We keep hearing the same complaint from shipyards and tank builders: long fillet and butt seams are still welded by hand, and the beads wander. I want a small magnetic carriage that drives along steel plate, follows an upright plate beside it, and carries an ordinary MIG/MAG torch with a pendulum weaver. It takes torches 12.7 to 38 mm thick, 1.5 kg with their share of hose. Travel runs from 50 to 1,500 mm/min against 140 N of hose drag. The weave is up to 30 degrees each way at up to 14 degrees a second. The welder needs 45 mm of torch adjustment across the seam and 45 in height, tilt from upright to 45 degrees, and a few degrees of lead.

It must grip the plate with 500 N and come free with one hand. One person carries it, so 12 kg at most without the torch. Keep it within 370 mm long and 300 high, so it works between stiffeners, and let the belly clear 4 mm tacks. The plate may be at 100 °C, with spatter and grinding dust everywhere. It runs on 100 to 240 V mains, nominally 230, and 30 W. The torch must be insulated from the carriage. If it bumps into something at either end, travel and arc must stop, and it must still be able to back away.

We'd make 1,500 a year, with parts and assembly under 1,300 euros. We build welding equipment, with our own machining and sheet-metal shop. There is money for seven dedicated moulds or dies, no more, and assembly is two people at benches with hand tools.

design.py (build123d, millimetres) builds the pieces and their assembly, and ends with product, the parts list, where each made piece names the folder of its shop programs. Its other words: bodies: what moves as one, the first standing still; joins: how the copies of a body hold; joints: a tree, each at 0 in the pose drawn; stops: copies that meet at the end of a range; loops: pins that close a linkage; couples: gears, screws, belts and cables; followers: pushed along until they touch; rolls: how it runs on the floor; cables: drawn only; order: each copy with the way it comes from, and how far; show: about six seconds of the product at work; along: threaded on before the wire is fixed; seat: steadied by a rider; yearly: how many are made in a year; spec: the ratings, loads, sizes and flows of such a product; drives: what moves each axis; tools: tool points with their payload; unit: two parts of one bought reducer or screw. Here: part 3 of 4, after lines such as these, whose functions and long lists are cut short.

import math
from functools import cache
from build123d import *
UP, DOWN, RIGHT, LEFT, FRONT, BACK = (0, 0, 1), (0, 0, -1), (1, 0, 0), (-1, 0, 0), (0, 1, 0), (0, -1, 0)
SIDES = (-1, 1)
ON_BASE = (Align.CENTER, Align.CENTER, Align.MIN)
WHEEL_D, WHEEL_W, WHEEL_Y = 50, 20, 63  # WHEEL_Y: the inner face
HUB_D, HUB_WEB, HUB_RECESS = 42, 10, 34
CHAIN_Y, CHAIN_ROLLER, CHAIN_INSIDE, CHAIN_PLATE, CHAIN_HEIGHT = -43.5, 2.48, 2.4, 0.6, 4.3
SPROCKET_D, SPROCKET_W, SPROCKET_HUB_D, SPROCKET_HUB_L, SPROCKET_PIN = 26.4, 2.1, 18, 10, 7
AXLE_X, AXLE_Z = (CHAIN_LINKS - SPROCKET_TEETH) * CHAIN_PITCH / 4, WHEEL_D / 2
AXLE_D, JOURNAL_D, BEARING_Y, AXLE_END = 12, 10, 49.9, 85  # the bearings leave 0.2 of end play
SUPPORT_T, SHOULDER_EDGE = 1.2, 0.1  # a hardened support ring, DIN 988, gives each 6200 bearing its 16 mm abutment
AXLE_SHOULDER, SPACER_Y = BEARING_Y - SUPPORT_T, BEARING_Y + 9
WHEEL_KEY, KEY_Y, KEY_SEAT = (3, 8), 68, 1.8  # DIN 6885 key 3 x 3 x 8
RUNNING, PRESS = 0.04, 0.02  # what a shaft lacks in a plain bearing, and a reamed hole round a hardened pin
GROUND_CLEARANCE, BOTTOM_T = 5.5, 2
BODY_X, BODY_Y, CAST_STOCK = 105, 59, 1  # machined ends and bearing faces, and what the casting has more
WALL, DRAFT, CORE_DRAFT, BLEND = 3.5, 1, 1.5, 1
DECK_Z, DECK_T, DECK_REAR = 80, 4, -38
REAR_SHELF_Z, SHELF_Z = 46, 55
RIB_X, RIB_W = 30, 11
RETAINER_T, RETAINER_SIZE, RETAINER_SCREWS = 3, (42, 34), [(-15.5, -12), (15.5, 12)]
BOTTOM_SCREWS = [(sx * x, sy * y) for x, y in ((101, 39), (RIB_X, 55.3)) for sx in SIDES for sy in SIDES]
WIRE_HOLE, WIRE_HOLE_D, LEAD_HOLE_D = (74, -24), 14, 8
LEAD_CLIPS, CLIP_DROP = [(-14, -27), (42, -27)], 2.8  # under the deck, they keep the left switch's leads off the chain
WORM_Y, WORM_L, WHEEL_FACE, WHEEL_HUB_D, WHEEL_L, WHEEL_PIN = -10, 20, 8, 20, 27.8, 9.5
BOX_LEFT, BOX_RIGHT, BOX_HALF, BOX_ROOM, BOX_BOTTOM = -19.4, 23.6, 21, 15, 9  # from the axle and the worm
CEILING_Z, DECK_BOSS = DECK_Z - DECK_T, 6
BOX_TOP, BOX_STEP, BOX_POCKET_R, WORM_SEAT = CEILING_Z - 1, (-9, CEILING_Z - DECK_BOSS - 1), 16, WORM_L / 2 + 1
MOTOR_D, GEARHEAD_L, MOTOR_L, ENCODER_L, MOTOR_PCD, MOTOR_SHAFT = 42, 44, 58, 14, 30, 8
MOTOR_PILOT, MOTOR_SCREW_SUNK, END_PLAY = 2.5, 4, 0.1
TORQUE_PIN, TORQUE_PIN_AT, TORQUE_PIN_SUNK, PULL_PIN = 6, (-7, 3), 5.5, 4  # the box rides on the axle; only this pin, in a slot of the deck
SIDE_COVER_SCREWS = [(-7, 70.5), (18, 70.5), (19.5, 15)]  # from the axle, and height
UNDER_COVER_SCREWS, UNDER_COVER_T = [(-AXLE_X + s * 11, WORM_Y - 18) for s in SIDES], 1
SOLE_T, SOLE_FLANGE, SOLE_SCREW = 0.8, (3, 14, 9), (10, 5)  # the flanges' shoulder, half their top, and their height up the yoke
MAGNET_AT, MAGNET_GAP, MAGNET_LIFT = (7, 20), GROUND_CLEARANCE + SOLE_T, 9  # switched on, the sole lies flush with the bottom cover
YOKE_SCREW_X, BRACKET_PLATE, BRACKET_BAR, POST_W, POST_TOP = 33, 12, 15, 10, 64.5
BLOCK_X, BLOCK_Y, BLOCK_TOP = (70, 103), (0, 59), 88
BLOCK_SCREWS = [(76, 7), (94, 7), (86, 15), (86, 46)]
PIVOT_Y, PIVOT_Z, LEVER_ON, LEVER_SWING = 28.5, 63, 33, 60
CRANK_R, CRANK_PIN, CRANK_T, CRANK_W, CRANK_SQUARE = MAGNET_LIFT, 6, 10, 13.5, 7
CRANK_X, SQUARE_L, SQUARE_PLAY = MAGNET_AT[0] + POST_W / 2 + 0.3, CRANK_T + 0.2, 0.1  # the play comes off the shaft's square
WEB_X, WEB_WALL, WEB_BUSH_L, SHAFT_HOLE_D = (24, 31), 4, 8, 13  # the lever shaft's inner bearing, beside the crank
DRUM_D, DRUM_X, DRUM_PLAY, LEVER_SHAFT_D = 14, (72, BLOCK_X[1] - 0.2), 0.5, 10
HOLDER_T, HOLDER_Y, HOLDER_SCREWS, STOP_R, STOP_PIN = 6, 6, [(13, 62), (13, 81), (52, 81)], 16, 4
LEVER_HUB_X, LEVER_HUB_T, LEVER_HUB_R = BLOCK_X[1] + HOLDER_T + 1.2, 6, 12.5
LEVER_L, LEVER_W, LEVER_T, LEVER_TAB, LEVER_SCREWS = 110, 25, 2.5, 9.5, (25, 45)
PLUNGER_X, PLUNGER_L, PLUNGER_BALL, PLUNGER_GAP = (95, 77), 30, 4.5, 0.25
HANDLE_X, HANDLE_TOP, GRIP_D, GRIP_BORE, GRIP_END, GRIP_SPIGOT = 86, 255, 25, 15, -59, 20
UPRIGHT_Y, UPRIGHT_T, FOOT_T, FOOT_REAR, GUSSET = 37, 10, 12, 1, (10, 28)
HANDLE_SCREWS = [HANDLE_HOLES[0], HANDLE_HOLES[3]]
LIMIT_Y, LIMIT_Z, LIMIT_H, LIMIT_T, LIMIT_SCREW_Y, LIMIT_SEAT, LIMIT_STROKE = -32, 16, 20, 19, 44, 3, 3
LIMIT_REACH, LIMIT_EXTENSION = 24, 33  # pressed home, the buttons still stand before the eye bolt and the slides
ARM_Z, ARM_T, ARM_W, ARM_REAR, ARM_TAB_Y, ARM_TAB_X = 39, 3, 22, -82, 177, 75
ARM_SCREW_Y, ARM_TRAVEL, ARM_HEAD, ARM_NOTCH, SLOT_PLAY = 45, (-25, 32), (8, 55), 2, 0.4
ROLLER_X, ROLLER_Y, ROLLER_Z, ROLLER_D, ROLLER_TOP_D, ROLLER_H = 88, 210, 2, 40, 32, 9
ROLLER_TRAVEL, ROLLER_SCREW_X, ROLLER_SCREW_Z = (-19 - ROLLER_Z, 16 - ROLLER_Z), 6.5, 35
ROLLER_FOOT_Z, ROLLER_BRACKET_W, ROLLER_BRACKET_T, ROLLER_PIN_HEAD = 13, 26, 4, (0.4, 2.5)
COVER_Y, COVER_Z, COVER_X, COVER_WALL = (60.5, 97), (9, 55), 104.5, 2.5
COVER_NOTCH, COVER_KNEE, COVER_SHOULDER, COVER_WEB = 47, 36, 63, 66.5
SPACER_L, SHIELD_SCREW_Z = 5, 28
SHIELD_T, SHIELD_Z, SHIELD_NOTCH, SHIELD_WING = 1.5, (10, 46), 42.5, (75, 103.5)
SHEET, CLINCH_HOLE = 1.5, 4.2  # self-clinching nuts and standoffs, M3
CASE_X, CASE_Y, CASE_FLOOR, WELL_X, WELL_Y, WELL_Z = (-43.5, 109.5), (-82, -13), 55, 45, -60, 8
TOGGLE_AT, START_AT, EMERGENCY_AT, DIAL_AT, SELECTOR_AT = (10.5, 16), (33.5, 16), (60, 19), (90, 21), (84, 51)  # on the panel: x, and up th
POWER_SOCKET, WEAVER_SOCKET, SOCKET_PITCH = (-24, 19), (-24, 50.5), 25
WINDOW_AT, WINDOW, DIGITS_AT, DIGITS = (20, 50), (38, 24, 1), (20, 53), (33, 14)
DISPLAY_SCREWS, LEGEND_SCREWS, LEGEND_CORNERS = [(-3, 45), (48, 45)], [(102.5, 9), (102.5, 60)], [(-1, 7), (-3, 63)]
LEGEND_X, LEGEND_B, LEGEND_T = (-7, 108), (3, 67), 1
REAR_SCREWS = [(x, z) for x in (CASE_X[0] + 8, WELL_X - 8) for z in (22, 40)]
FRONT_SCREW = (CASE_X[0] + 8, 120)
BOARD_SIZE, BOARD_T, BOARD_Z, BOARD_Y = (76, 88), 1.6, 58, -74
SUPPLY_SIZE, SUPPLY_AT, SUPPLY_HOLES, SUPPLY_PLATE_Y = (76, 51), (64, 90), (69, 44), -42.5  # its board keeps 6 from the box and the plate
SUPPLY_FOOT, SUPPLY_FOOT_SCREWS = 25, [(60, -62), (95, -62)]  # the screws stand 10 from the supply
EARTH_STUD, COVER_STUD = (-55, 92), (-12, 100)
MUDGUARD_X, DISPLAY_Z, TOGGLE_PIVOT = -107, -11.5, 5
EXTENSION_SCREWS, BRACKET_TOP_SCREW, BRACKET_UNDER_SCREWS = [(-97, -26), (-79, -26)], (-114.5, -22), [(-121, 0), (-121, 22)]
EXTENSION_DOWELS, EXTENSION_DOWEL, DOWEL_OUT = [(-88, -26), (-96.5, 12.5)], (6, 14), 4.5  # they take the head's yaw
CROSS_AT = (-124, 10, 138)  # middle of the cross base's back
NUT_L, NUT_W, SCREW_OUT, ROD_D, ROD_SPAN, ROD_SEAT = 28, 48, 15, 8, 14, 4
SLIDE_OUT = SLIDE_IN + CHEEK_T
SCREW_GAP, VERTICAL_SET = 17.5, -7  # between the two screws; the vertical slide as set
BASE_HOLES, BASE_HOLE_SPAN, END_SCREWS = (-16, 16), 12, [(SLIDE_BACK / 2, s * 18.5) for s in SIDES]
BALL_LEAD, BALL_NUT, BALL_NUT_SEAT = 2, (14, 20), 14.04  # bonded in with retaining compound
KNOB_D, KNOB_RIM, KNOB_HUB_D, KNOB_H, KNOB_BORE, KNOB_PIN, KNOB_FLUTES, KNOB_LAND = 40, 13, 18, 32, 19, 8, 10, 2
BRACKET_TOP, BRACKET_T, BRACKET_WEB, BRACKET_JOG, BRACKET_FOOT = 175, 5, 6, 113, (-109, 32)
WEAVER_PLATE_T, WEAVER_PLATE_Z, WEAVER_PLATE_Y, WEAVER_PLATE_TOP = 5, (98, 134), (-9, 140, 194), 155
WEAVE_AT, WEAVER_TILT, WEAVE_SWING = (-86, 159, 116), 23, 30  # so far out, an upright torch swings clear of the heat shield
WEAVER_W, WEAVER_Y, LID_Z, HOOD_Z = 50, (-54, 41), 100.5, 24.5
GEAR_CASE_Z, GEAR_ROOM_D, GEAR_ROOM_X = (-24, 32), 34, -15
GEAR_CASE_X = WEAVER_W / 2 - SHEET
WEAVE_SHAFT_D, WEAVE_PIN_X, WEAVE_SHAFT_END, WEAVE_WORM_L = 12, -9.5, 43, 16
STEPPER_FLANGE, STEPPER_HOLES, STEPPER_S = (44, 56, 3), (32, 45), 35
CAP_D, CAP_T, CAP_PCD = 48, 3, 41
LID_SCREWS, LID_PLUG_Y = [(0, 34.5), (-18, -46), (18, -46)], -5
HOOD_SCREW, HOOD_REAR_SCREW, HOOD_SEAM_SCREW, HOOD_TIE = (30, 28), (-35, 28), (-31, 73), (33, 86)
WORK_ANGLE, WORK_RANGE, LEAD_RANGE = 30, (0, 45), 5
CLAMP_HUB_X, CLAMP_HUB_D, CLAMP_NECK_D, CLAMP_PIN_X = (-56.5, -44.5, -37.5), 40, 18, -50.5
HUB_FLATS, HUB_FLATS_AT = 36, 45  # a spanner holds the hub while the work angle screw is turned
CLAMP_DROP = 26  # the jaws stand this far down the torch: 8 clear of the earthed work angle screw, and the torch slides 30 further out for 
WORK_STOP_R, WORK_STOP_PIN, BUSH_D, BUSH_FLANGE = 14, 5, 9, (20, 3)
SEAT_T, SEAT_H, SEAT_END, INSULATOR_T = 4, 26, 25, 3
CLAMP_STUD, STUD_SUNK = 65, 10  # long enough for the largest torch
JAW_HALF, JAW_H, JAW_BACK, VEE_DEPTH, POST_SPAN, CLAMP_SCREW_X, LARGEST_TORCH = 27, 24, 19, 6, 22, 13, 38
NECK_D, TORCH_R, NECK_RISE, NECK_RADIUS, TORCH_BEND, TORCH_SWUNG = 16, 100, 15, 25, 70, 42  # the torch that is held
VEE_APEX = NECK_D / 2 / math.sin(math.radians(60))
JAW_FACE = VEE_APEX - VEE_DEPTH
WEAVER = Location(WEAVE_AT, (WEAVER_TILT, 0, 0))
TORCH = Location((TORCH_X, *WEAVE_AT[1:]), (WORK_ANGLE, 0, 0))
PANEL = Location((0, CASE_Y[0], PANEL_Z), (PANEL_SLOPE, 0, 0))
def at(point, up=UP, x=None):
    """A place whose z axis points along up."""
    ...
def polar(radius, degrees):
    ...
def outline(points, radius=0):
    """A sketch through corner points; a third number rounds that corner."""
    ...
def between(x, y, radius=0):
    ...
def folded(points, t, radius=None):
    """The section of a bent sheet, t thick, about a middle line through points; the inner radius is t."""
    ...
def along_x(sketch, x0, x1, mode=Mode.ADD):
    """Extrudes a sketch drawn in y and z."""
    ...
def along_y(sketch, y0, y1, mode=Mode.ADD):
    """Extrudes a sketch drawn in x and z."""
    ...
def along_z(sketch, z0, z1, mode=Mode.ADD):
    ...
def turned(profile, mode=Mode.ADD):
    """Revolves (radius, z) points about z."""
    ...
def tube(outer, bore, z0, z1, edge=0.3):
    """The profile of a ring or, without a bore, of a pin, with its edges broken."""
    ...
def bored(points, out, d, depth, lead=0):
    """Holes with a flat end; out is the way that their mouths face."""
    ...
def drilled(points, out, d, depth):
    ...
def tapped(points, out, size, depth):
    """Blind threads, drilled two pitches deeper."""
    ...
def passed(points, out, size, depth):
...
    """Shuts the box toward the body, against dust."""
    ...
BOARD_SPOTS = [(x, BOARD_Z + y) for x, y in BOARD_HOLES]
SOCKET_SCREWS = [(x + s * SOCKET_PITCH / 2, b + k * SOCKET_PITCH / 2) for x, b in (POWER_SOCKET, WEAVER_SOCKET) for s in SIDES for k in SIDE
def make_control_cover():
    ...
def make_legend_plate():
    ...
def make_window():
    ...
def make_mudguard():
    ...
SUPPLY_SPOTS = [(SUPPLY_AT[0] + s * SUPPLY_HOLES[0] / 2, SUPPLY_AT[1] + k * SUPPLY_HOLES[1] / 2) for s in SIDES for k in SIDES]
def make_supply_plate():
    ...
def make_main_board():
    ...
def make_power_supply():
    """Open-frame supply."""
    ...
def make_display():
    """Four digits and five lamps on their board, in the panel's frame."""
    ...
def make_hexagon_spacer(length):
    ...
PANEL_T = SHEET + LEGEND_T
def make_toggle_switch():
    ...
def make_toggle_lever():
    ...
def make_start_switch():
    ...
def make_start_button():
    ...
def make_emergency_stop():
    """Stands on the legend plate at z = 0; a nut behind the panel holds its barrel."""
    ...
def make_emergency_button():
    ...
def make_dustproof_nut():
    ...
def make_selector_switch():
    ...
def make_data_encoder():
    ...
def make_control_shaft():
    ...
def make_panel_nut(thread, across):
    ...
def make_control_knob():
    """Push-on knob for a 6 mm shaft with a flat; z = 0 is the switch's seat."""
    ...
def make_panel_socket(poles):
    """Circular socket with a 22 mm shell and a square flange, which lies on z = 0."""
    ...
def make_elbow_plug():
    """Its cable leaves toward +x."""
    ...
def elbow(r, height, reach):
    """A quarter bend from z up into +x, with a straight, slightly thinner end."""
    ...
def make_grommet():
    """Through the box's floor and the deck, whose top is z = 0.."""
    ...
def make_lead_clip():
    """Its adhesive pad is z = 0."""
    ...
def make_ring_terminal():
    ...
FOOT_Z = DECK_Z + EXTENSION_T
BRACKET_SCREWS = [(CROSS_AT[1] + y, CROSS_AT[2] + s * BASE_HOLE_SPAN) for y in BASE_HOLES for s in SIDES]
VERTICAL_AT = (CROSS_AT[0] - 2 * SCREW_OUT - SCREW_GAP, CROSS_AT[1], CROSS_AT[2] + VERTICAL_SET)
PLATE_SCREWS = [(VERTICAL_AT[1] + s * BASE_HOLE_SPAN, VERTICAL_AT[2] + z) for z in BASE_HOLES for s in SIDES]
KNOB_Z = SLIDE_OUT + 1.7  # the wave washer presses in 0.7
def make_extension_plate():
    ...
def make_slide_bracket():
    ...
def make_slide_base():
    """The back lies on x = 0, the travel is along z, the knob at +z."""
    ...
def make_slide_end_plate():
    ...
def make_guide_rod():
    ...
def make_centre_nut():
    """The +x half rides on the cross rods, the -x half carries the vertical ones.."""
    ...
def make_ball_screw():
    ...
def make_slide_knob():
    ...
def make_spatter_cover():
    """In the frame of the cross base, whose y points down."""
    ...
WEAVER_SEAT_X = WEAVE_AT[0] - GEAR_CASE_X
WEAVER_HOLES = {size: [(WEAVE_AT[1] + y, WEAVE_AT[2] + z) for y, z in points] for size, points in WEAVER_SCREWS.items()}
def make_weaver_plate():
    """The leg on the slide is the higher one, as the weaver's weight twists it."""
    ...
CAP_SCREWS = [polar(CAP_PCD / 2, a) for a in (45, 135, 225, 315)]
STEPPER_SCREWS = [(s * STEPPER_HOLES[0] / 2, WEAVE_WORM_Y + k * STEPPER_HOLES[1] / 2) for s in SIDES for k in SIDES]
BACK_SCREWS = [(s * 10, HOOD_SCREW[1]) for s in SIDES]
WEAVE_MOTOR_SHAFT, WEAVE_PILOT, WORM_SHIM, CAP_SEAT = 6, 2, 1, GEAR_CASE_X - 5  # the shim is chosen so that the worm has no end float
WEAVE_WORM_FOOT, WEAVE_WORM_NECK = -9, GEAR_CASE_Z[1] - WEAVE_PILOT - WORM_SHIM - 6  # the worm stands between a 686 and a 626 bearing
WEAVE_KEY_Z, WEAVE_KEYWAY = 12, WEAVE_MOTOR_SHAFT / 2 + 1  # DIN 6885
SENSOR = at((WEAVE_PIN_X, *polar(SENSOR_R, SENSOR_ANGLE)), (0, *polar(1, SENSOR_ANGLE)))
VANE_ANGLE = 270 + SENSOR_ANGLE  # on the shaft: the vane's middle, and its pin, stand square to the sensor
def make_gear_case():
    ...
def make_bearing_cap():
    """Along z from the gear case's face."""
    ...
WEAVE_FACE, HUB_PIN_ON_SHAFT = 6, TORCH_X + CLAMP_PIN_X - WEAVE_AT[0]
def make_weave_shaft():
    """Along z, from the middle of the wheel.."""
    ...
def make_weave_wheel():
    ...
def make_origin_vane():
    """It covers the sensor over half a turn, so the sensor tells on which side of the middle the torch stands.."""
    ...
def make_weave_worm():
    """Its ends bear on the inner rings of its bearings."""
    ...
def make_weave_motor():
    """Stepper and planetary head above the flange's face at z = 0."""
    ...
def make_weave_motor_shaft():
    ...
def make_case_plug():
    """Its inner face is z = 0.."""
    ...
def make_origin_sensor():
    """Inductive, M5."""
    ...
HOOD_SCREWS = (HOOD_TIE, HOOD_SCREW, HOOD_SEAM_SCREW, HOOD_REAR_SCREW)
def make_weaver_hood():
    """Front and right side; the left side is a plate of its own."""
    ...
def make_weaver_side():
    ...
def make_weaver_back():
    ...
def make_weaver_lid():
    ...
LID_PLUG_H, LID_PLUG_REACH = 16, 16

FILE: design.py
def make_weaver_plug():
    """M16 x 1.5 on the lid at z = 0; its cable leaves toward +x."""
    with BuildPart() as plug:
        turned([(0, -7), (8, -7), (8, 0), (12.8, 0), (12.8, 3), (10.8, 4), (0, 4)])
        along_z(outline([polar(22 / math.sqrt(3), a) for a in range(30, 390, 60)]), -7, 4, Mode.INTERSECT)
        elbow(7.5, LID_PLUG_H, LID_PLUG_REACH)
        bored([(0, 0, -7)], DOWN, 11, 3)
    return plug.part


# ---------------------------------------------------------------- torch clamp

SEAT_Y = -JAW_BACK - INSULATOR_T
WORK_STOP_AT = 25  # where the stop pin stands round the hub


def make_clamp_hub():
    """Along z, in the clamp's x; its x is the clamp's y."""
    (start, step, end), r, n = CLAMP_HUB_X, CLAMP_HUB_D / 2, CLAMP_NECK_D / 2
    with BuildPart() as hub:
        turned([(0, start), (r - 0.5, start), (r, start + 0.5), (r, step - 0.5), (r - 0.5, step), (n, step), (n, end - 0.3), (n - 0.3, end), (0, end)])
        for s in SIDES:
            along_z(Rot(0, 0, HUB_FLATS_AT) * between(sorted((s * HUB_FLATS / 2, s * CLAMP_HUB_D)), (-r, r)), start, step, Mode.SUBTRACT)
        bored([(0, 0, start)], DOWN, WEAVE_SHAFT_D, 11.5, 0.3)
        bored([(0, 0, end)], UP, 6, end - start)
        bored([(*polar(r, WEAVER_TILT - WORK_ANGLE), CLAMP_PIN_X)], (*polar(1, WEAVER_TILT - WORK_ANGLE), 0), 3, CLAMP_HUB_D)
        bored([(*polar(WORK_STOP_R, WORK_STOP_AT), step)], UP, WORK_STOP_PIN - PRESS, step - start)
    return hub.part


def make_clamp_seat():
    """About the shaft; its leg reaches down the torch to the flange that carries the jaws."""
    x, y, low, high, top = CLAMP_HUB_X[2] + SEAT_T / 2, SEAT_Y - SEAT_T / 2, -CLAMP_DROP - SEAT_H / 2, SEAT_H / 2 - CLAMP_DROP, 18
    with BuildPart() as seat:
        along_z(folded([(x, 20), (x, y), (SEAT_END, y)], SEAT_T), low, top)
        along_x(outline([(-40, low), (-8, low, 8), (20, -6, 8), (20, top, 8), (-12, top, 8), (-12, high, 4), (-40, high)]), -50, 50, Mode.INTERSECT)
        passed([(CLAMP_HUB_X[2], 0, 0)], LEFT, 6, SEAT_T)
        along_x(arc_slot((0, 0), WORK_STOP_R, WORK_STOP_AT + WORK_ANGLE - WORK_RANGE[1], WORK_STOP_AT + WORK_ANGLE - WORK_RANGE[0], WORK_STOP_PIN),
                -50, -20, Mode.SUBTRACT)
        bored([(-CLAMP_SCREW_X, SEAT_Y, -CLAMP_DROP)], FRONT, BUSH_D + 0.3, SEAT_T)
        along_y(arc_slot((-CLAMP_SCREW_X, -CLAMP_DROP), 2 * CLAMP_SCREW_X, -LEAD_RANGE, LEAD_RANGE, BUSH_D), -40, SEAT_Y, Mode.SUBTRACT)
    return seat.part


def make_insulating_plate():
    with BuildPart() as plate:
        along_y(between((-JAW_HALF + 1, JAW_HALF), (-SEAT_H / 2, SEAT_H / 2), 2), SEAT_Y, -JAW_BACK)
        passed([(s * CLAMP_SCREW_X, SEAT_Y, 0) for s in SIDES], BACK, 6, INSULATOR_T)
    return plate.part


def make_insulating_bush():
    """Its flange bears on the seat at z = 0, under a steel washer that spans the slot."""
    r, t = BUSH_FLANGE[0] / 2, BUSH_FLANGE[1]
    with BuildPart() as bush:
        turned([(3.1, 0.3 - SEAT_T), (BUSH_D / 2 - 0.3, 0.3 - SEAT_T), (BUSH_D / 2, 0.6 - SEAT_T), (BUSH_D / 2, 0), (r, 0), (r, t), (3.1, t)])
    return bush.part


def vee_section(side):
    """A jaw seen along the torch; side -1 is the one behind it."""
    mouth = VEE_DEPTH * math.tan(math.radians(60))
    points = [(-JAW_HALF, JAW_FACE, 1), (-mouth, JAW_FACE), (0, VEE_APEX, 4.5), (mouth, JAW_FACE), (JAW_HALF, JAW_FACE, 1), (JAW_HALF, JAW_BACK, 2), (-JAW_HALF, JAW_BACK, 2)]
    return outline([(p[0], side * p[1], *p[2:]) for p in points])


def make_clamp_block():
    """With the jaw it takes torches of 12.7 to 38."""
    with BuildPart() as block:
        along_z(vee_section(-1), -JAW_H / 2, JAW_H / 2)
        tapped([(s * CLAMP_SCREW_X, -JAW_BACK, 0) for s in SIDES], BACK, 6, 11)
        tapped([(s * POST_SPAN, -JAW_FACE, 0) for s in SIDES], FRONT, 5, STUD_SUNK + 1)
    return block.part


def make_clamp_jaw():
    with BuildPart() as jaw:
        along_z(vee_section(1), -JAW_H / 2, JAW_H / 2)
        passed([(s * POST_SPAN, JAW_BACK, 0) for s in SIDES], FRONT, 5, JAW_BACK)
    return jaw.part


JAW_OPEN = (LARGEST_TORCH - NECK_D) / math.sin(math.radians(60))


SWAN = Rot(0, 0, TORCH_SWUNG) * Pos(NECK_RADIUS, 0, NECK_RISE) * Rot(0, TORCH_BEND, 0) * Pos(-NECK_RADIUS, 0, 0)  # where the torch's handle begins
TORCH_HANDLE_L = 165


def make_torch_neck():
    r = NECK_D / 2
    with BuildPart() as neck:
        turned([(0, 6 - TORCH_R), (6, 6 - TORCH_R), (6, -TORCH_R), (7.5, -TORCH_R), (10, 14 - TORCH_R), (10, -42), (r, -40), (r, NECK_RISE), (0, NECK_RISE)])
        turned([(0, -TORCH_R), (2.5, -TORCH_R), (3, 7 - TORCH_R), (0, 7 - TORCH_R)])  # contact tip
        with BuildSketch(Plane.XY.offset(NECK_RISE)):
            Circle(r)
        revolve(axis=Axis((*polar(NECK_RADIUS, TORCH_SWUNG), NECK_RISE), (*polar(1, TORCH_SWUNG + 90), 0)), revolution_arc=TORCH_BEND)
    return neck.part


def make_torch_handle():
    with BuildPart() as handle:
        turned([(0, 0), (10, 0), (11.5, 6), (15, 42, 3), (14, 48), (17.5, 68, 20), (18.5, 105, 30), (22, 126), (25.5, 127, 1), (25.5, 143, 2), (22.5, 145),
                (22, TORCH_HANDLE_L, 4), (0, TORCH_HANDLE_L)])
        with PolarLocations(26.5, 20), Locations((0, 0, 129)):
            Cylinder(2, 11, align=ON_BASE, mode=Mode.SUBTRACT)  # grip of the cable nut
    return handle.part


# ---------------------------------------------------------------- standard parts


def hexagon_socket(across, top, depth):
    extrude(Plane.XY.offset(top) * outline([polar(across / math.sqrt(3), a) for a in range(0, 360, 60)]), depth, dir=DOWN, mode=Mode.SUBTRACT)


def shank(d, length, top=0):
    return [(0, -length), (0.39 * d, -length), (d / 2, 0.11 * d - length), (d / 2, top)]


@cache
def make_cap_screw(d, length):
    r, key = {3: (2.75, 2.5), 4: (3.5, 3), 5: (4.25, 4), 6: (5, 5)}[d]
    with BuildPart() as screw:
        turned(shank(d, length) + [(r, 0), (r, 0.9 * d), (r - 0.08 * d, d), (0, d)])
        hexagon_socket(key, d, 0.55 * d)
    return screw.part


@cache
def make_countersunk_screw(d, length):
    r = 1.12 * d
    with BuildPart() as screw:
        turned(shank(d, length, d / 2 - r) + [(r, 0), (0, 0)])
        hexagon_socket({3: 2, 4: 2.5, 5: 3}[d], 0, 0.44 * d)
    return screw.part


@cache
def make_button_screw(d, length):
    r, height, key = {3: (2.85, 1.65, 2), 5: (4.75, 2.75, 3), 6: (5.25, 3.3, 4)}[d]
    with BuildPart() as screw:
        turned(shank(d, length) + [(r, 0), (r, 0.15 * height), (0.8 * r, 0.65 * height, d / 3), (0.48 * r, height), (0, height)])
        hexagon_socket(key, height, 0.6 * height)
    return screw.part


@cache
def make_pan_screw(length):
    with BuildPart() as screw:
        turned(shank(3, length) + [(2.8, 0), (2.8, 2.4, 1.3), (0, 2.4)])
        with Locations((0, 0, 2.4)):
            Box(3, 0.7, 2.8, mode=Mode.SUBTRACT)
            Box(0.7, 3, 2.8, mode=Mode.SUBTRACT)
    return screw.part


def make_set_screw(d, length):
    with BuildPart() as screw:
        turned(shank(d, length) + [(0, 0)])
        hexagon_socket(d / 2, 0, d / 2)
    return screw.part


def make_flange_bolt():
    """DIN 6921, M5 x 40."""
    with BuildPart() as bolt:
        turned([(0, 0), (4.7, 0), (4.7, 4.9), (3.8, 5.4), (0, 5.4)])
        along_z(outline([polar(8 / math.sqrt(3), a) for a in range(0, 360, 60)]), 0, 5.4, Mode.INTERSECT)
        turned(shank(5, 40) + [(5.9, 0), (5.9, 1), (3.9, 1.9), (0, 1.9)])
    return bolt.part


def make_hexagon_screw():
    """M6 x 12."""
    with BuildPart() as screw:
        turned(shank(6, 12) + [(5, 0), (5.8, 0.6), (5.8, 3.4), (5, 4), (0, 4)])
        along_z(outline([polar(10 / math.sqrt(3), a) for a in range(0, 360, 60)]), -12, 4, Mode.INTERSECT)
    return screw.part


def make_square_nut():
    """DIN 557, M5."""
    with BuildPart() as nut:
        turned([(2.5, 0), (5.7, 0), (5.7, 3), (3.9, 4), (2.5, 4)])
        Box(8, 8, 4, align=ON_BASE, mode=Mode.INTERSECT)
    return nut.part


def make_flange_nut():
    """DIN 6923, M5."""
    with BuildPart() as nut:
        add(make_nut(5, 8, 5))
        turned([(2.5, 0), (5.9, 0), (5.9, 1), (3.9, 1.9), (2.5, 1.9)])
    return nut.part


def make_clinch_nut():
    """M3; its body lies on z = 0."""
    with BuildPart() as nut:
        turned([(1.5, -0.9), (CLINCH_HOLE / 2, -0.9), (CLINCH_HOLE / 2, 0), (3.15, 0), (3.15, 1.5), (1.5, 1.5)])
    return nut.part


@cache
def make_nut(d, across, height, dome=0):
    with BuildPart() as nut:
        turned([(d / 2, 0), (across / 2, 0), (0.58 * across, 0.12 * height), (0.58 * across, 0.88 * height), (across / 2, height), (d / 2, height)])
        along_z(outline([polar(across / math.sqrt(3), a) for a in range(0, 360, 60)]), 0, height, Mode.INTERSECT)
        if dome:
            turned([(d / 2, height), (6.1, height), (6.1, dome, 6), (0, dome), (0, 9.6), (d / 2, 9.6)])
    return nut.part


@cache
def make_ring(outer, bore, height):
    """Washers, standoffs and the rings of bearings."""
    with BuildPart() as ring:
        turned([(bore / 2, 0), (outer / 2, 0), (outer / 2, height), (bore / 2, height)])
    return ring.part


BEARINGS = {"6200": (10, 16.4, 30, 9), "698": (8, 11.5, 19, 6), "6801": (12, 14.9, 21, 5), "686": (6, 8.2, 13, 5), "626": (6, 10.2, 19, 6)}


def make_inner_ring(size):
    bore, race, _, width = BEARINGS[size]
    return make_ring(race, bore, width)


def make_outer_ring(size):
    _, race, outer, width = BEARINGS[size]
    return make_ring(outer, race + 0.6, width)


def make_stud():
    """Self-clinching, M3 x 10."""
    with BuildPart() as stud:
        turned([(0, 0), (1.5, 0), (1.5, 9.6), (1.15, 10), (0, 10)])
    return stud.part


@cache
def make_clamp_stud(length):
    with BuildPart() as stud:
        turned(shank(5, length, -0.6) + [(1.9, 0), (0, 0)])
    return stud.part


@cache
def make_pin(d, length):
    with BuildPart() as pin:
        turned(tube(d, 0, 0, length, d / 10))
    return pin.part


def make_pull_pin():
    """A dowel with a thread in one end, by which it is drawn; about its middle."""
    with BuildPart() as pin:
        turned(tube(PULL_PIN, 0, -WHEEL_HUB_D / 2, WHEEL_HUB_D / 2, 0.4))
        drilled([(0, 0, -WHEEL_HUB_D / 2)], DOWN, 2.5, 6)
    return pin.part


@cache
def make_spring_pin(d, length):
    """ISO 8752, about its middle."""
    with BuildPart() as pin:
        turned(tube(d, 0.6 * d, -length / 2, length / 2, d / 15))
    return pin.part


@cache
def make_key(size, length):
    """DIN 6885 A."""
    with BuildPart() as key:
        with BuildSketch():
            SlotOverall(length, size)
        extrude(amount=size)
        chamfer(key.faces().sort_by(Axis.Z)[0].edges() + key.faces().sort_by(Axis.Z)[-1].edges(), 0.2)
    return key.part

@cache
def make_bush(bore, flange, length):
    """Flanged composite bush; the flange lies on z = 0."""
    with BuildPart() as bush:
        turned([(bore / 2, 1 - length), (bore / 2 + 0.8, 1 - length), (bore / 2 + 1, 1.6 - length), (bore / 2 + 1, 0), (flange / 2, 0), (flange / 2, 1), (bore / 2, 1)])
    return bush.part


def make_wrapped_bush():
    with BuildPart() as bush:
        turned(tube(LEVER_SHAFT_D + 2, LEVER_SHAFT_D, 0, WEB_BUSH_L, 0.2))
    return bush.part


def make_circlip():
    """DIN 471, for an 8 mm shaft."""
    inner, width, lug, lug_width, gap, eye = 3.8, 1.5, 3.2, 2.4, 1.8, 1.2
    across = (gap + lug_width) / 2
    with BuildPart() as clip:
        with BuildSketch() as flat:
            with Locations((0, 0.2 * width)):
                Circle(inner + 0.8 * width)
            with Locations((-across, -0.6 * inner), (across, -0.6 * inner)):
                Rectangle(lug_width, inner + lug, align=(Align.CENTER, Align.MAX))
            Circle(inner + lug, mode=Mode.INTERSECT)
            Circle(inner, mode=Mode.SUBTRACT)
            Rectangle(gap, inner + 2 * lug, align=(Align.CENTER, Align.MAX), mode=Mode.SUBTRACT)
            fillet(flat.vertices(), 0.15 * width)
            with Locations(*[(s * across, -math.sqrt((inner + lug - eye) ** 2 - across ** 2)) for s in SIDES]):
                Circle(eye / 2, mode=Mode.SUBTRACT)
        extrude(amount=0.8)
    return clip.part


def make_eye_bolt():
    with BuildPart() as bolt:
        turned(shank(6, 13) + [(8, 0), (8, 2), (4.5, 6.5), (0, 6.5)])
        with Locations((0, 0, 19)):
            Torus(13.5, 2.5, rotation=(90, 0, 0))
    return bolt.part


# ---------------------------------------------------------------- where everything stands

AXLES = [at((s * AXLE_X, 0, AXLE_Z), FRONT, UP) for s in SIDES]
AXLE_ENDS = [at((sx * AXLE_X, 0, AXLE_Z), (0, sy, 0), UP) for sx in SIDES for sy in SIDES]
RETAINERS = [at(p, (0, math.copysign(1, p[1]), 0), RIGHT) for p in BEARING_SPOTS]
WORM_BOX = Pos(-AXLE_X, WORM_Y, 0)
WORM = at((-AXLE_X, WORM_Y, WORM_Z), LEFT, DOWN)
MOTOR = WORM * Pos(0, 0, -BOX_RIGHT)
WORM_BEARINGS = [WORM * Pos(0, 0, z) for z in (-WORM_SEAT - 6, WORM_SEAT)]
MAGNET = Pos(*MAGNET_AT)
PIVOT = at((0, PIVOT_Y, PIVOT_Z), RIGHT, FRONT)
CRANK = PIVOT * Pos(0, 0, CRANK_X) * Rot(0, 0, CRANK_ON)
LEVER = PIVOT * Pos(0, 0, LEVER_HUB_X) * Rot(0, 0, -LEVER_ON)
DETENTS = [at((x, PIVOT_Y + DRUM_D / 2, PIVOT_Z), BACK) for x in PLUNGER_X]
LIMITS = [at((s * BODY_X, 0, LIMIT_Z), (0, 0, s), (s, 0, 0)) for s in SIDES]
SWITCHES = [place * at((LIMIT_T + out, LIMIT_Y, 0), RIGHT, FRONT) for place, out in zip(LIMITS, (LIMIT_EXTENSION, 0))]
ARM_SCREWS = [at((s * (BODY_X + ARM_T), k * ARM_SCREW_Y, ARM_Z), (s, 0, 0), UP) for s in SIDES for k in SIDES]
BRACKET_BOLTS = [at((s * ROLLER_X + k * ROLLER_SCREW_X, ARM_TAB_Y + ARM_T + ROLLER_BRACKET_T, ROLLER_SCREW_Z), FRONT, RIGHT) for s in SIDES for k in SIDES]
ROLLERS = [Pos(s * ROLLER_X, ROLLER_Y, ROLLER_Z) for s in SIDES]
ROLLER_NUT_Z = ROLLER_FOOT_Z + ROLLER_BRACKET_T - ROLLER_Z
BOARD = at((0, BOARD_Y, BOARD_Z), FRONT, LEFT)
SUPPLY = at((SUPPLY_AT[0], SUPPLY_PLATE_Y + SHEET - 8, SUPPLY_AT[1]), BACK, RIGHT)
EARTHS = [at((CASE_X[0], *EARTH_STUD), RIGHT, UP), at((COVER_STUD[0], CASE_Y[1], COVER_STUD[1]), BACK, UP)]
TOGGLE, START, DIAL, SELECTOR = (PANEL * Pos(*p, -SHEET) for p in (TOGGLE_AT, START_AT, DIAL_AT, SELECTOR_AT))
EMERGENCY = PANEL * Pos(*EMERGENCY_AT, LEGEND_T)
SOCKETS = [PANEL * Pos(*p) for p in (POWER_SOCKET, WEAVER_SOCKET)]
PLUGS = [place * Rot(0, 0, a) for place, a in zip(SOCKETS, (180, 215))]
CROSS = at(CROSS_AT, BACK, LEFT)
SLIDES = CROSS, Pos(*VERTICAL_AT)
SPINDLES = [place * Pos(SCREW_OUT, 0, 0) for place in SLIDES]
CENTRE_NUT = Pos(CROSS_AT[0] - SCREW_OUT - SCREW_GAP / 2, *CROSS_AT[1:])
BALL_NUTS = [CENTRE_NUT * at((SCREW_GAP / 2, -NUT_L / 2, 0), FRONT), CENTRE_NUT * at((-SCREW_GAP / 2, 0, NUT_L / 2), DOWN)]
SET_SCREW_TOP = ROD_SPAN + (ROD_D - RUNNING) / 2 + 6
WEAVE = WEAVER * at((0, 0, 0), RIGHT, BACK)
WEAVE_WORM = WEAVER * at((0, WEAVE_WORM_Y, 0), UP, FRONT)
WEAVE_BEARINGS = [WEAVE * Pos(0, 0, z) for z in (GEAR_ROOM_X - 5, CAP_SEAT)]
VANE = WEAVE * Pos(0, 0, WEAVE_PIN_X) * Rot(0, 0, VANE_ANGLE)
CAP = WEAVER * at((GEAR_CASE_X, 0, 0), RIGHT, FRONT)
LID_PLUG = WEAVER * Pos(0, LID_PLUG_Y, LID_Z + SHEET) * Rot(0, 0, 180)
CLAMP_HUB = TORCH * at((0, 0, 0), RIGHT, FRONT)
CLAMP = TORCH * Pos(0, 0, -CLAMP_DROP)
CLAMP_BOLTS = [CLAMP * at((s * CLAMP_SCREW_X, SEAT_Y - SEAT_T, 0), BACK) for s in SIDES]
CLAMP_POSTS = [CLAMP * at((s * POST_SPAN, -JAW_FACE, 0), FRONT) for s in SIDES]
CROSSWISE = Rot(0, 90, 0)  # lays a pin along x


def up(z):
    return Pos(0, 0, z)


if __name__ == "__main__":
    hub, tyre, wheel_spacer, retainer, axle, sprocket = make_wheel_hub(), make_tyre(), make_wheel_spacer(), make_retaining_plate(), make_axle(), make_sprocket()
    magnet, ball, holder, switch, button = make_magnet(), make_plunger_ball(), make_limit_holder(), make_limit_switch(), make_limit_button()
    bracket, roller, roller_pin, cover_spacer = make_roller_bracket(), make_guide_roller(), make_roller_pin(), make_cover_spacer()
    dust_nut, control_knob, pillar, terminal, stud = make_dustproof_nut(), make_control_knob(), make_hexagon_spacer(10), make_ring_terminal(), make_stud()
    base, end_plate, rod, ball_screw, knob, circlip = make_slide_base(), make_slide_end_plate(), make_guide_rod(), make_ball_screw(), make_slide_knob(), make_circlip()
    gib_screw, guide_sleeve, guide_screw, panel_screw, clinch_nut = make_set_screw(4, 6), make_guide_sleeve(), make_flange_bolt(), make_pan_screw(6), make_clinch_nut()
    insulating_bush, flange_nut, square_nut, lead_clip = make_insulating_bush(), make_flange_nut(), make_square_nut(), make_lead_clip()
    assembly = Compound(children=[
        Location() * make_body(),  # Body-1
        up(GROUND_CLEARANCE) * make_bottom_cover(),  # Bottom cover-1
        *[at((x, y, GROUND_CLEARANCE), DOWN) * make_countersunk_screw(3, 8) for x, y in BOTTOM_SCREWS],  # Bottom screw
        at((0, COVER_Y[0], 0), FRONT, LEFT) * make_front_cover(),  # Front cover-1
        *[at((s * RIB_X, y, SHIELD_SCREW_Z), FRONT) * cover_spacer for y in (BODY_Y, COVER_WEB) for s in SIDES],  # Cover spacer
        Location() * make_heat_shield(),  # Heat shield-1
        *[at((s * RIB_X, COVER_WEB + SPACER_L + SHIELD_T, SHIELD_SCREW_Z), FRONT) * make_button_screw(6, 20) for s in SIDES],  # Shield screw
        *[place * axle for place in AXLES],  # Axle
        *[place * up(AXLE_SHOULDER) * make_ring(16, JOURNAL_D, SUPPORT_T) for place in AXLE_ENDS],  # Support ring
        *[place * up(BEARING_Y) * make_inner_ring("6200") for place in AXLE_ENDS],  # Axle bearing inner
        *[place * up(BEARING_Y) * make_outer_ring("6200") for place in AXLE_ENDS],  # Axle bearing outer
        *[place * retainer for place in RETAINERS],  # Retaining plate
        *[place * Pos(*p, RETAINER_T) * make_countersunk_screw(3, 10) for place in RETAINERS for p in RETAINER_SCREWS],  # Retainer screw
        *[place * up(SPACER_Y) * wheel_spacer for place in AXLE_ENDS],  # Wheel spacer
        *[place * Pos(JOURNAL_D / 2 - KEY_SEAT, 0, KEY_Y) * CROSSWISE * make_key(*WHEEL_KEY) for place in AXLE_ENDS],  # Wheel key
        *[place * up(WHEEL_Y) * hub for place in AXLE_ENDS],  # Wheel hub
        *[place * up(WHEEL_Y) * tyre for place in AXLE_ENDS],  # Tyre
        *[place * up(WHEEL_Y + HUB_WEB) * make_ring(18.1, 10.2, 2.2) for place in AXLE_ENDS],  # Wheel washer
        *[place * up(WHEEL_Y + HUB_WEB + 2.2) * make_nut(10, 16, 8.4) for place in AXLE_ENDS],  # Wheel nut
        *[place * up(CHAIN_Y) * sprocket for place in AXLES],  # Sprocket
        *[place * up(CHAIN_Y + SPROCKET_PIN) * CROSSWISE * make_spring_pin(2.5, 18) for place in AXLES],  # Sprocket pin
        at((0, CHAIN_Y, AXLE_Z), BACK, RIGHT) * make_chain(),  # Chain-1
        WORM_BOX * make_worm_box(),  # Worm box-1
        WORM_BOX * make_side_cover(),  # Side cover-1
        *[WORM_BOX * at((x, BOX_HALF, z), FRONT) * make_countersunk_screw(3, 12) for x, z in SIDE_COVER_SCREWS],  # Side cover screw
        WORM_BOX * up(BOX_BOTTOM - UNDER_COVER_T) * make_under_cover(),  # Under cover-1
        *[at((x, y, BOX_BOTTOM - UNDER_COVER_T), DOWN) * make_button_screw(3, 6) for x, y in UNDER_COVER_SCREWS],  # Under cover screw
        *[WORM_BOX * at((0, s * BOX_ROOM, AXLE_Z), (0, -s, 0)) * make_bush(12, 20, 7) for s in SIDES],  # Box bush
        WORM_BOX * Pos(*TORQUE_PIN_AT, BOX_TOP - TORQUE_PIN_SUNK) * make_pin(TORQUE_PIN, 10),  # Torque pin-1
        AXLES[0] * up(WORM_Y) * make_travel_worm_wheel(),  # Travel worm wheel-1
        AXLES[0] * up(WORM_Y - WHEEL_PIN) * CROSSWISE * make_pull_pin(),  # Worm wheel pin-1
        WORM * make_travel_worm(),  # Travel worm-1
        WORM * Pos(MOTOR_SHAFT / 2 - WORM_KEY_SEAT, 0, 0) * CROSSWISE * make_key(*WORM_KEY),  # Worm key-1
        *[place * make_inner_ring("698") for place in WORM_BEARINGS],  # Worm bearing inner
        *[place * make_outer_ring("698") for place in WORM_BEARINGS],  # Worm bearing outer
        MOTOR * up(MOTOR_PILOT) * make_bearing_spacer(),  # Bearing spacer-1
        MOTOR * make_travel_motor(),  # Travel motor-1
        MOTOR * make_travel_motor_shaft(),  # Travel motor shaft-1
        *[WORM * Pos(x, y, -BOX_LEFT - MOTOR_SCREW_SUNK) * make_cap_screw(3, 45) for x, y in MOTOR_HOLES],  # Motor screw
        MAGNET * make_magnet_yoke(),  # Magnet yoke-1
        *[MAGNET * Pos(x, 0, MAGNET_GAP) * magnet for x in MAGNET_ROW],  # Magnet
        MAGNET * make_magnet_sole(),  # Magnet sole-1
        *[MAGNET * place * up(SOLE_T) * panel_screw for place in SOLE_SCREWS],  # Sole screw
        MAGNET * make_magnet_bracket(),  # Magnet bracket-1
        *[MAGNET * Pos(s * YOKE_SCREW_X, 0, BAR_TOP) * make_cap_screw(5, 25) for s in SIDES],  # Yoke screw
        *[Pos(x, y, GUIDE_FOOT) * guide_sleeve for x, y in GUIDES],  # Guide sleeve
        *[at((x, y, GUIDE_FOOT), DOWN) * guide_screw for x, y in GUIDES],  # Guide screw
        PIVOT * up((sum(WEB_X) - WEB_BUSH_L) / 2) * make_wrapped_bush(),  # Crank bush-1
        Location() * make_holding_block(),  # Holding block-1
        *[at((x, y, SHELF_Z - WALL), DOWN) * make_cap_screw(5, 12) for x, y in BLOCK_SCREWS],  # Block screw
        Pos(BLOCK_X[1], 0, 0) * make_shaft_holder(),  # Shaft holder-1
        PIVOT * up(BLOCK_X[1] + HOLDER_T) * make_bush(10, 18, 7),  # Lever bush-1
        *[at((BLOCK_X[1] + HOLDER_T, y, z), RIGHT) * make_countersunk_screw(4, 14) for y, z in HOLDER_SCREWS],  # Holder screw
        PIVOT * make_lever_shaft(),  # Lever shaft-1
        CRANK * make_crank(),  # Crank-1
        CRANK * Pos(CRANK_R, 0, -CRANK_T) * make_pin(CRANK_PIN, 2 * CRANK_T),  # Crank pin-1
        LEVER * make_lever_hub(),  # Lever hub-1
        LEVER * Pos(-STOP_R, 0, LEVER_HUB_T - 12) * make_pin(STOP_PIN, 12),  # Lever stop pin-1
        LEVER * at((0, 0, LEVER_HUB_T / 2), FRONT) * make_spring_pin(2.5, 24),  # Lever hub pin-1
        LEVER * up(LEVER_HUB_T) * make_hand_lever(),  # Hand lever-1
        *[LEVER * Pos(-x, 0, LEVER_HUB_T + LEVER_T) * make_countersunk_screw(4, 8) for x in LEVER_SCREWS],  # Lever screw
        DETENTS[0] * up(-PLUNGER_GAP) * make_plunger(),  # Drum plunger-1
        DETENTS[0] * up(-BALL_OUT) * ball,  # Drum plunger ball-1
        DETENTS[1] * up(-PLUNGER_GAP) * make_plunger(),  # Post plunger-1
        DETENTS[1] * up(-BALL_OUT) * ball,  # Post plunger ball-1
        *[at((x, BLOCK_Y[1], PIVOT_Z), FRONT, UP) * make_nut(8, 13, 4) for x in PLUNGER_X],  # Plunger nut
        Pos(HANDLE_X, 0, BLOCK_TOP) * make_handle_foot(),  # Handle foot-1
        at((HANDLE_X, UPRIGHT_Y, GRIP_Z), FRONT, LEFT) * make_handle_upright(),  # Handle upright-1
        at((HANDLE_X, UPRIGHT_Y, GRIP_Z), BACK) * make_grip(),  # Grip-1
        *[Pos(x, y, BLOCK_TOP + FOOT_T) * make_cap_screw(6, 25) for x, y in HANDLE_SCREWS],  # Handle screw
        *[at((s * BODY_X, LIMIT_Y, LIMIT_Z), (-s, 0, 0)) * make_ring(LEAD_HOLE_D + 0.3, 6, 5) for s in SIDES],  # Lead bush
        *[at((x, y, CEILING_Z), DOWN, RIGHT) * lead_clip for x, y in LEAD_CLIPS],  # Lead clip
        *[place * holder for place in LIMITS],  # Limit holder
        *[place * at((LIMIT_SEAT, s * LIMIT_SCREW_Y, 0), RIGHT) * make_cap_screw(4, 10) for place in LIMITS for s in SIDES],  # Limit holder screw
        SWITCHES[0] * up(-LIMIT_EXTENSION) * make_switch_extension(),  # Switch extension-1
        *[place * switch for place in SWITCHES],  # Limit switch
        *[place * button for place in SWITCHES],  # Limit button
        Location() * make_left_guide_arm(),  # Left guide arm-1
        Location() * make_right_guide_arm(),  # Right guide arm-1
        *[place * make_ring(10, 5.3, 1) for place in ARM_SCREWS[:3]],  # Arm washer
        *[place * up(1) * make_cap_screw(5, 12) for place in ARM_SCREWS[:3]],  # Arm screw
        ARM_SCREWS[3] * make_eye_bolt(),  # Eye bolt-1
        *[place * up(-ROLLER_Z) * bracket for place in ROLLERS],  # Roller bracket
        *[place * make_ring(10, 5.3, 1) for place in BRACKET_BOLTS],  # Bracket washer
        *[place * up(1) * make_cap_screw(5, 12) for place in BRACKET_BOLTS],  # Bracket screw
        *[place * at((0, 0, -ROLLER_BRACKET_T - ARM_T), DOWN, RIGHT) * square_nut for place in BRACKET_BOLTS],  # Bracket nut
        *[place * roller for place in ROLLERS],  # Guide roller
        *[place * up(ROLLER_H) * make_bush(10, 18, 7) for place in ROLLERS],  # Roller bush
        *[place * up(ROLLER_H + 1) * make_ring(16, 10, 1) for place in ROLLERS],  # Thrust washer
        *[place * roller_pin for place in ROLLERS],  # Roller pin
        *[place * up(ROLLER_NUT_Z) * make_ring(16, 8.4, 1.6) for place in ROLLERS],  # Roller washer
        *[place * up(ROLLER_NUT_Z + 1.6) * make_ring(14.8, 8.1, 2) for place in ROLLERS],  # Roller lock washer
        *[place * up(ROLLER_NUT_Z + 3.6) * make_nut(8, 13, 6.4, 16) for place in ROLLERS],  # Cap nut
        Pos(*WIRE_HOLE, DECK_Z) * make_grommet(),  # Grommet-1
        Location() * make_control_base(),  # Control base-1
        Location() * make_control_floor(),  # Control floor-1
        Location() * make_mudguard(),  # Mudguard-1
        *[Pos(*p) * up(SHEET) * make_cap_screw(4, 8) for p in CASE_FEET],  # Case screw
        *[at((x, CASE_Y[0] + 2 * SHEET, z), FRONT) * clinch_nut for x, z in REAR_SCREWS],  # Rear nut
        at((FRONT_SCREW[0], CASE_Y[1] - 2 * SHEET, FRONT_SCREW[1]), BACK) * clinch_nut,  # Front nut-1
        *[PANEL * at((*p, -2 * SHEET), DOWN) * clinch_nut for p in LEGEND_SCREWS],  # Legend nut
        *[PANEL * at((*p, -SHEET), DOWN) * clinch_nut for p in LEGEND_CORNERS + SOCKET_SCREWS],  # Cover nut
        *[Pos(x, y, CASE_FLOOR + 2 * SHEET) * clinch_nut for x, y in SUPPLY_FOOT_SCREWS],  # Supply plate nut
        Location() * make_control_cover(),  # Control cover-1
        *[at((x, CASE_Y[0], z), BACK) * panel_screw for x, z in REAR_SCREWS],  # Rear screw
        at((FRONT_SCREW[0], CASE_Y[1], FRONT_SCREW[1]), FRONT) * panel_screw,  # Front screw-1
        Location() * make_supply_plate(),  # Supply plate-1
        *[at((x, y, CASE_FLOOR), DOWN) * panel_screw for x, y in SUPPLY_FOOT_SCREWS],  # Supply plate screw
        *[at((x, SUPPLY_PLATE_Y + SHEET, z), BACK) * make_ring(CLINCH_HOLE, 3, 8) for x, z in SUPPLY_SPOTS],  # Supply standoff
        SUPPLY * make_power_supply(),  # Power supply-1
        *[SUPPLY * Pos(x - SUPPLY_AT[0], z - SUPPLY_AT[1], BOARD_T) * panel_screw for x, z in SUPPLY_SPOTS],  # Supply screw
        *[place * stud for place in EARTHS],  # Earth stud
        *[place * up(SHEET) * terminal for place in EARTHS],  # Earth terminal
        *[place * up(SHEET + 0.8) * make_ring(6.2, 3.1, 0.8) for place in EARTHS],  # Earth washer
        *[place * up(SHEET + 1.6) * make_nut(3, 5.5, 2.4) for place in EARTHS],  # Earth nut
        *[at((x, CASE_Y[0], z), FRONT) * make_ring(CLINCH_HOLE, 3, 8) for x, z in BOARD_SPOTS],  # Board standoff
        BOARD * make_main_board(),  # Main board-1
        *[at((x, BOARD_Y + BOARD_T, z), FRONT) * panel_screw for x, z in BOARD_SPOTS],  # Board screw
        PANEL * make_legend_plate(),  # Legend plate-1
        PANEL * Pos(*WINDOW_AT, -WINDOW[2]) * make_window(),  # Window-1
        *[PANEL * Pos(*p, LEGEND_T) * panel_screw for p in LEGEND_SCREWS + LEGEND_CORNERS + DISPLAY_SCREWS],  # Legend screw
        *[PANEL * Pos(*p, DISPLAY_Z) * pillar for p in DISPLAY_SCREWS],  # Display pillar
        PANEL * make_display(),  # Display-1
        *[PANEL * at((*p, DISPLAY_Z - BOARD_T), DOWN) * panel_screw for p in DISPLAY_SCREWS],  # Display screw
        TOGGLE * make_toggle_switch(),  # Arc switch-1
        TOGGLE * up(TOGGLE_PIVOT) * make_toggle_lever(),  # Arc switch lever-1
        START * make_start_switch(),  # Start switch-1
        START * make_start_button(),  # Start button-1
        EMERGENCY * make_emergency_stop(),  # Emergency stop-1
        EMERGENCY * make_emergency_button(),  # Emergency button-1
        EMERGENCY * up(-PANEL_T - 2) * make_panel_nut(16, 19),  # Emergency nut-1
        *[place * up(PANEL_T) * make_ring(21, 12.2, 1) for place in (TOGGLE, START)],  # Switch washer
        *[place * up(PANEL_T + 1) * dust_nut for place in (TOGGLE, START)],  # Dustproof nut
        SELECTOR * make_selector_switch(),  # Selector switch-1
        SELECTOR * make_control_shaft(),  # Selector shaft-1
        SELECTOR * up(PANEL_T) * make_panel_nut(10, 12),  # Selector nut-1
        DIAL * make_data_encoder(),  # Data encoder-1
        DIAL * make_control_shaft(),  # Data encoder shaft-1
        DIAL * up(PANEL_T) * make_panel_nut(7, 10),  # Encoder nut-1
        *[place * control_knob for place in (SELECTOR, DIAL)],  # Control knob
        SOCKETS[0] * make_panel_socket(6),  # Mains socket-1
        SOCKETS[1] * make_panel_socket(10),  # Loop socket-1
        *[PANEL * Pos(*p, 2) * panel_screw for p in SOCKET_SCREWS],  # Socket screw
        PLUGS[0] * make_elbow_plug(),  # Mains plug-1
        PLUGS[1] * make_elbow_plug(),  # Loop plug-1
        up(DECK_Z) * make_extension_plate(),  # Extension plate-1
        *[Pos(x, y, FOOT_Z) * make_countersunk_screw(5, 18) for x, y in EXTENSION_SCREWS],  # Extension screw
        *[Pos(x, y, DECK_Z + DOWEL_OUT - EXTENSION_DOWEL[1]) * make_pin(*EXTENSION_DOWEL) for x, y in EXTENSION_DOWELS],  # Extension dowel
        Location() * make_slide_bracket(),  # Slide bracket-1
        Pos(*BRACKET_TOP_SCREW, FOOT_Z + BRACKET_WEB) * make_cap_screw(5, 14),  # Foot screw-1
        *[at((x, y, DECK_Z), DOWN) * make_cap_screw(5, 14) for x, y in BRACKET_UNDER_SCREWS],  # Under screw
        *[at((CROSS_AT[0] + BRACKET_T, y, z), RIGHT) * make_countersunk_screw(5, 10) for y, z in BRACKET_SCREWS],  # Cross base screw
        *[place * base for place in SLIDES],  # Slide base
        *[place * end_plate for place in SLIDES],  # Slide end plate
        *[place * Pos(0, s * ROD_SPAN, 0) * rod for place in SPINDLES for s in SIDES],  # Guide rod
        *[place * Pos(0, s * ROD_SPAN, SLIDE_OUT) * make_cap_screw(4, 10) for place in SPINDLES for s in SIDES],  # End plate screw
        *[place * Pos(x, y, SLIDE_OUT) * make_cap_screw(3, 12) for place in SLIDES for x, y in END_SCREWS],  # Bed screw
        *[place * at((0, s * ROD_SPAN, -SLIDE_OUT - t), DOWN) * make_cap_screw(4, 10) for place, t in zip(SPINDLES, (SHEET, 0)) for s in SIDES],  # Rod screw
        *[place * at((0, 0, s * SLIDE_OUT), (0, 0, s)) * make_bush(8, 15, 7.5) for place in SPINDLES for s in SIDES],  # Screw bush
        *[place * ball_screw for place in SPINDLES],  # Ball screw
        *[place * make_ring(BALL_NUT[0], 8.06, BALL_NUT[1]) for place in BALL_NUTS],  # Ball nut
        *[place * up(-SLIDE_OUT - 1.8) * circlip for place in SPINDLES],  # Circlip
        *[place * up(SLIDE_OUT + 1) * make_ring(16, 8.4, 0.5) for place in SPINDLES],  # Wave washer
        *[place * up(KNOB_Z) * knob for place in SPINDLES],  # Slide knob
        *[place * up(KNOB_Z + KNOB_PIN) * CROSSWISE * make_spring_pin(3, 16) for place in SPINDLES],  # Knob pin
        CENTRE_NUT * make_centre_nut(),  # Centre nut-1
        *[CENTRE_NUT * at((s * SCREW_GAP / 2, 0, 0), out) * up(SET_SCREW_TOP) * gib_screw for s, out in ((1, DOWN), (-1, BACK))],  # Gib screw
        CROSS * make_spatter_cover(),  # Spatter cover-1
        Location() * make_weaver_plate(),  # Weaver plate-1
        *[at((VERTICAL_AT[0] - WEAVER_PLATE_T, y, z), LEFT) * make_countersunk_screw(5, 10) for y, z in PLATE_SCREWS],  # Weaver plate screw
        *[at((WEAVER_SEAT_X - WEAVER_PLATE_T, y, z), LEFT) * make_cap_screw(4, 12) for y, z in WEAVER_HOLES[4]],  # Small weaver screw
        *[at((WEAVER_SEAT_X - WEAVER_PLATE_T, y, z), LEFT) * make_cap_screw(5, 14) for y, z in WEAVER_HOLES[5]],  # Large weaver screw
        WEAVER * make_gear_case(),  # Gear case-1
        CAP * make_bearing_cap(),  # Bearing cap-1

        *[CAP * Pos(x, y, CAP_T) * make_cap_screw(3, 8) for x, y in CAP_SCREWS],  # Bearing cap screw
        *[place * make_inner_ring("6801") for place in WEAVE_BEARINGS],  # Weave bearing inner
        *[place * make_outer_ring("6801") for place in WEAVE_BEARINGS],  # Weave bearing outer
        WEAVE * make_weave_shaft(),  # Weave shaft-1
        WEAVE * make_weave_wheel(),  # Weave wheel-1
        VANE * make_origin_vane(),  # Origin vane-1
        VANE * CROSSWISE * make_spring_pin(3, 24),  # Origin pin-1
        WEAVE_WORM * make_weave_worm(),  # Weave worm-1
        WEAVE_WORM * Pos(WEAVE_MOTOR_SHAFT / 2 - WORM_KEY_SEAT, 0, WEAVE_KEY_Z) * CROSSWISE * make_key(*WORM_KEY),  # Weave worm key-1
        WEAVE_WORM * up(WEAVE_WORM_NECK) * make_inner_ring("626"),  # Neck bearing inner-1
        WEAVE_WORM * up(WEAVE_WORM_NECK) * make_outer_ring("626"),  # Neck bearing outer-1
        WEAVE_WORM * up(WEAVE_WORM_NECK + 6) * make_ring(19, 13, WORM_SHIM),  # Worm shim-1
        WEAVE_WORM * up(WEAVE_WORM_FOOT - 5) * make_inner_ring("686"),  # Tip bearing inner-1
        WEAVE_WORM * up(WEAVE_WORM_FOOT - 5) * make_outer_ring("686"),  # Tip bearing outer-1
        WEAVE_WORM * up(WEAVE_WORM_FOOT - 5.7) * make_case_plug(),  # Case plug-1
        WEAVER * Pos(0, WEAVE_WORM_Y, GEAR_CASE_Z[1]) * make_weave_motor(),  # Weave motor-1
        WEAVE_WORM * make_weave_motor_shaft(),  # Weave motor shaft-1
        *[WEAVER * Pos(x, y, GEAR_CASE_Z[1] + STEPPER_FLANGE[2]) * make_cap_screw(4, 10) for x, y in STEPPER_SCREWS],  # Weave motor screw
        WEAVER * SENSOR * make_origin_sensor(),  # Origin sensor-1
        WEAVER * make_weaver_back(),  # Weaver back-1
        *[WEAVER * at((x, WEAVER_Y[0], z), BACK) * panel_screw for x, z in BACK_SCREWS],  # Back screw
        WEAVER * make_weaver_hood(),  # Weaver hood-1
        WEAVER * make_weaver_side(),  # Weaver side-1
        WEAVER * at((-GEAR_CASE_X, *HOOD_TIE), RIGHT) * make_hexagon_spacer(2 * GEAR_CASE_X),  # Hood tie-1
        *[WEAVER * at((s * WEAVER_W / 2, *p), (s, 0, 0)) * panel_screw for s in SIDES for p in HOOD_SCREWS],  # Hood screw
        WEAVER * up(LID_Z) * make_weaver_lid(),  # Weaver lid-1
        WEAVER * Pos(*LID_SCREWS[0], LID_Z + SHEET) * make_ring(9, 3.2, 0.8),  # Lid washer-1
        *[WEAVER * Pos(x, y, LID_Z + SHEET + t) * panel_screw for (x, y), t in zip(LID_SCREWS, (0.8, 0, 0))],  # Lid screw
        *[WEAVER * at((x, y, LID_Z - SHEET), DOWN) * clinch_nut for x, y in LID_SCREWS],  # Lid nut
        *[WEAVER * at((s * (GEAR_CASE_X - SHEET), *HOOD_SEAM_SCREW), (-s, 0, 0)) * clinch_nut for s in SIDES],  # Seam nut
        LID_PLUG * make_weaver_plug(),  # Weaver plug-1
        LID_PLUG * up(-SHEET - 2) * make_panel_nut(16, 19),  # Weaver plug nut-1
        CLAMP_HUB * make_clamp_hub(),  # Clamp hub-1
        WEAVE * up(HUB_PIN_ON_SHAFT) * CROSSWISE * make_spring_pin(3, 36),  # Clamp hub pin-1
        CLAMP_HUB * Pos(*polar(WORK_STOP_R, WORK_STOP_AT), CLAMP_HUB_X[2] + SEAT_T - 20) * make_pin(WORK_STOP_PIN, 20),  # Work stop pin-1
        CLAMP_HUB * up(CLAMP_HUB_X[2] + SEAT_T) * make_ring(11.8, 6.1, 1.6),  # Work angle washer-1
        CLAMP_HUB * up(CLAMP_HUB_X[2] + SEAT_T + 1.6) * make_hexagon_screw(),  # Work angle screw-1
        TORCH * make_clamp_seat(),  # Clamp seat-1
        CLAMP * make_insulating_plate(),  # Insulating plate-1
        *[place * insulating_bush for place in CLAMP_BOLTS],  # Insulating bush
        *[place * up(BUSH_FLANGE[1]) * make_ring(18, 6.4, 1.6) for place in CLAMP_BOLTS],  # Lead angle washer
        *[place * up(BUSH_FLANGE[1] + 1.6) * make_button_screw(6, 20) for place in CLAMP_BOLTS],  # Lead angle screw
        CLAMP * make_clamp_block(),  # Clamp block-1
        CLAMP * make_clamp_jaw(),  # Clamp jaw-1
        *[place * up(CLAMP_STUD - STUD_SUNK) * make_clamp_stud(CLAMP_STUD) for place in CLAMP_POSTS],  # Clamp stud
        *[place * up(JAW_FACE + JAW_BACK) * flange_nut for place in CLAMP_POSTS],  # Clamp nut
        TORCH * make_torch_neck(),  # Torch neck-1
        TORCH * SWAN * make_torch_handle(),  # Torch handle-1
    ])


# ---------------------------------------------------------------- the product

GREY, BLACK, ZINC, BLACKENED, BRIGHT = "#c4c7c6 paint", "#17181a paint", "zinc steel", "blackened steel", "bright steel"
ALUMINIUM, CAST, MILD, SHEET_STEEL, FREE_CUTTING, C45 = "aluminium 6061-T6", "aluminium A380", "mild steel S235", "steel DC01", "free-cutting steel 11SMnPb30", "steel C45"
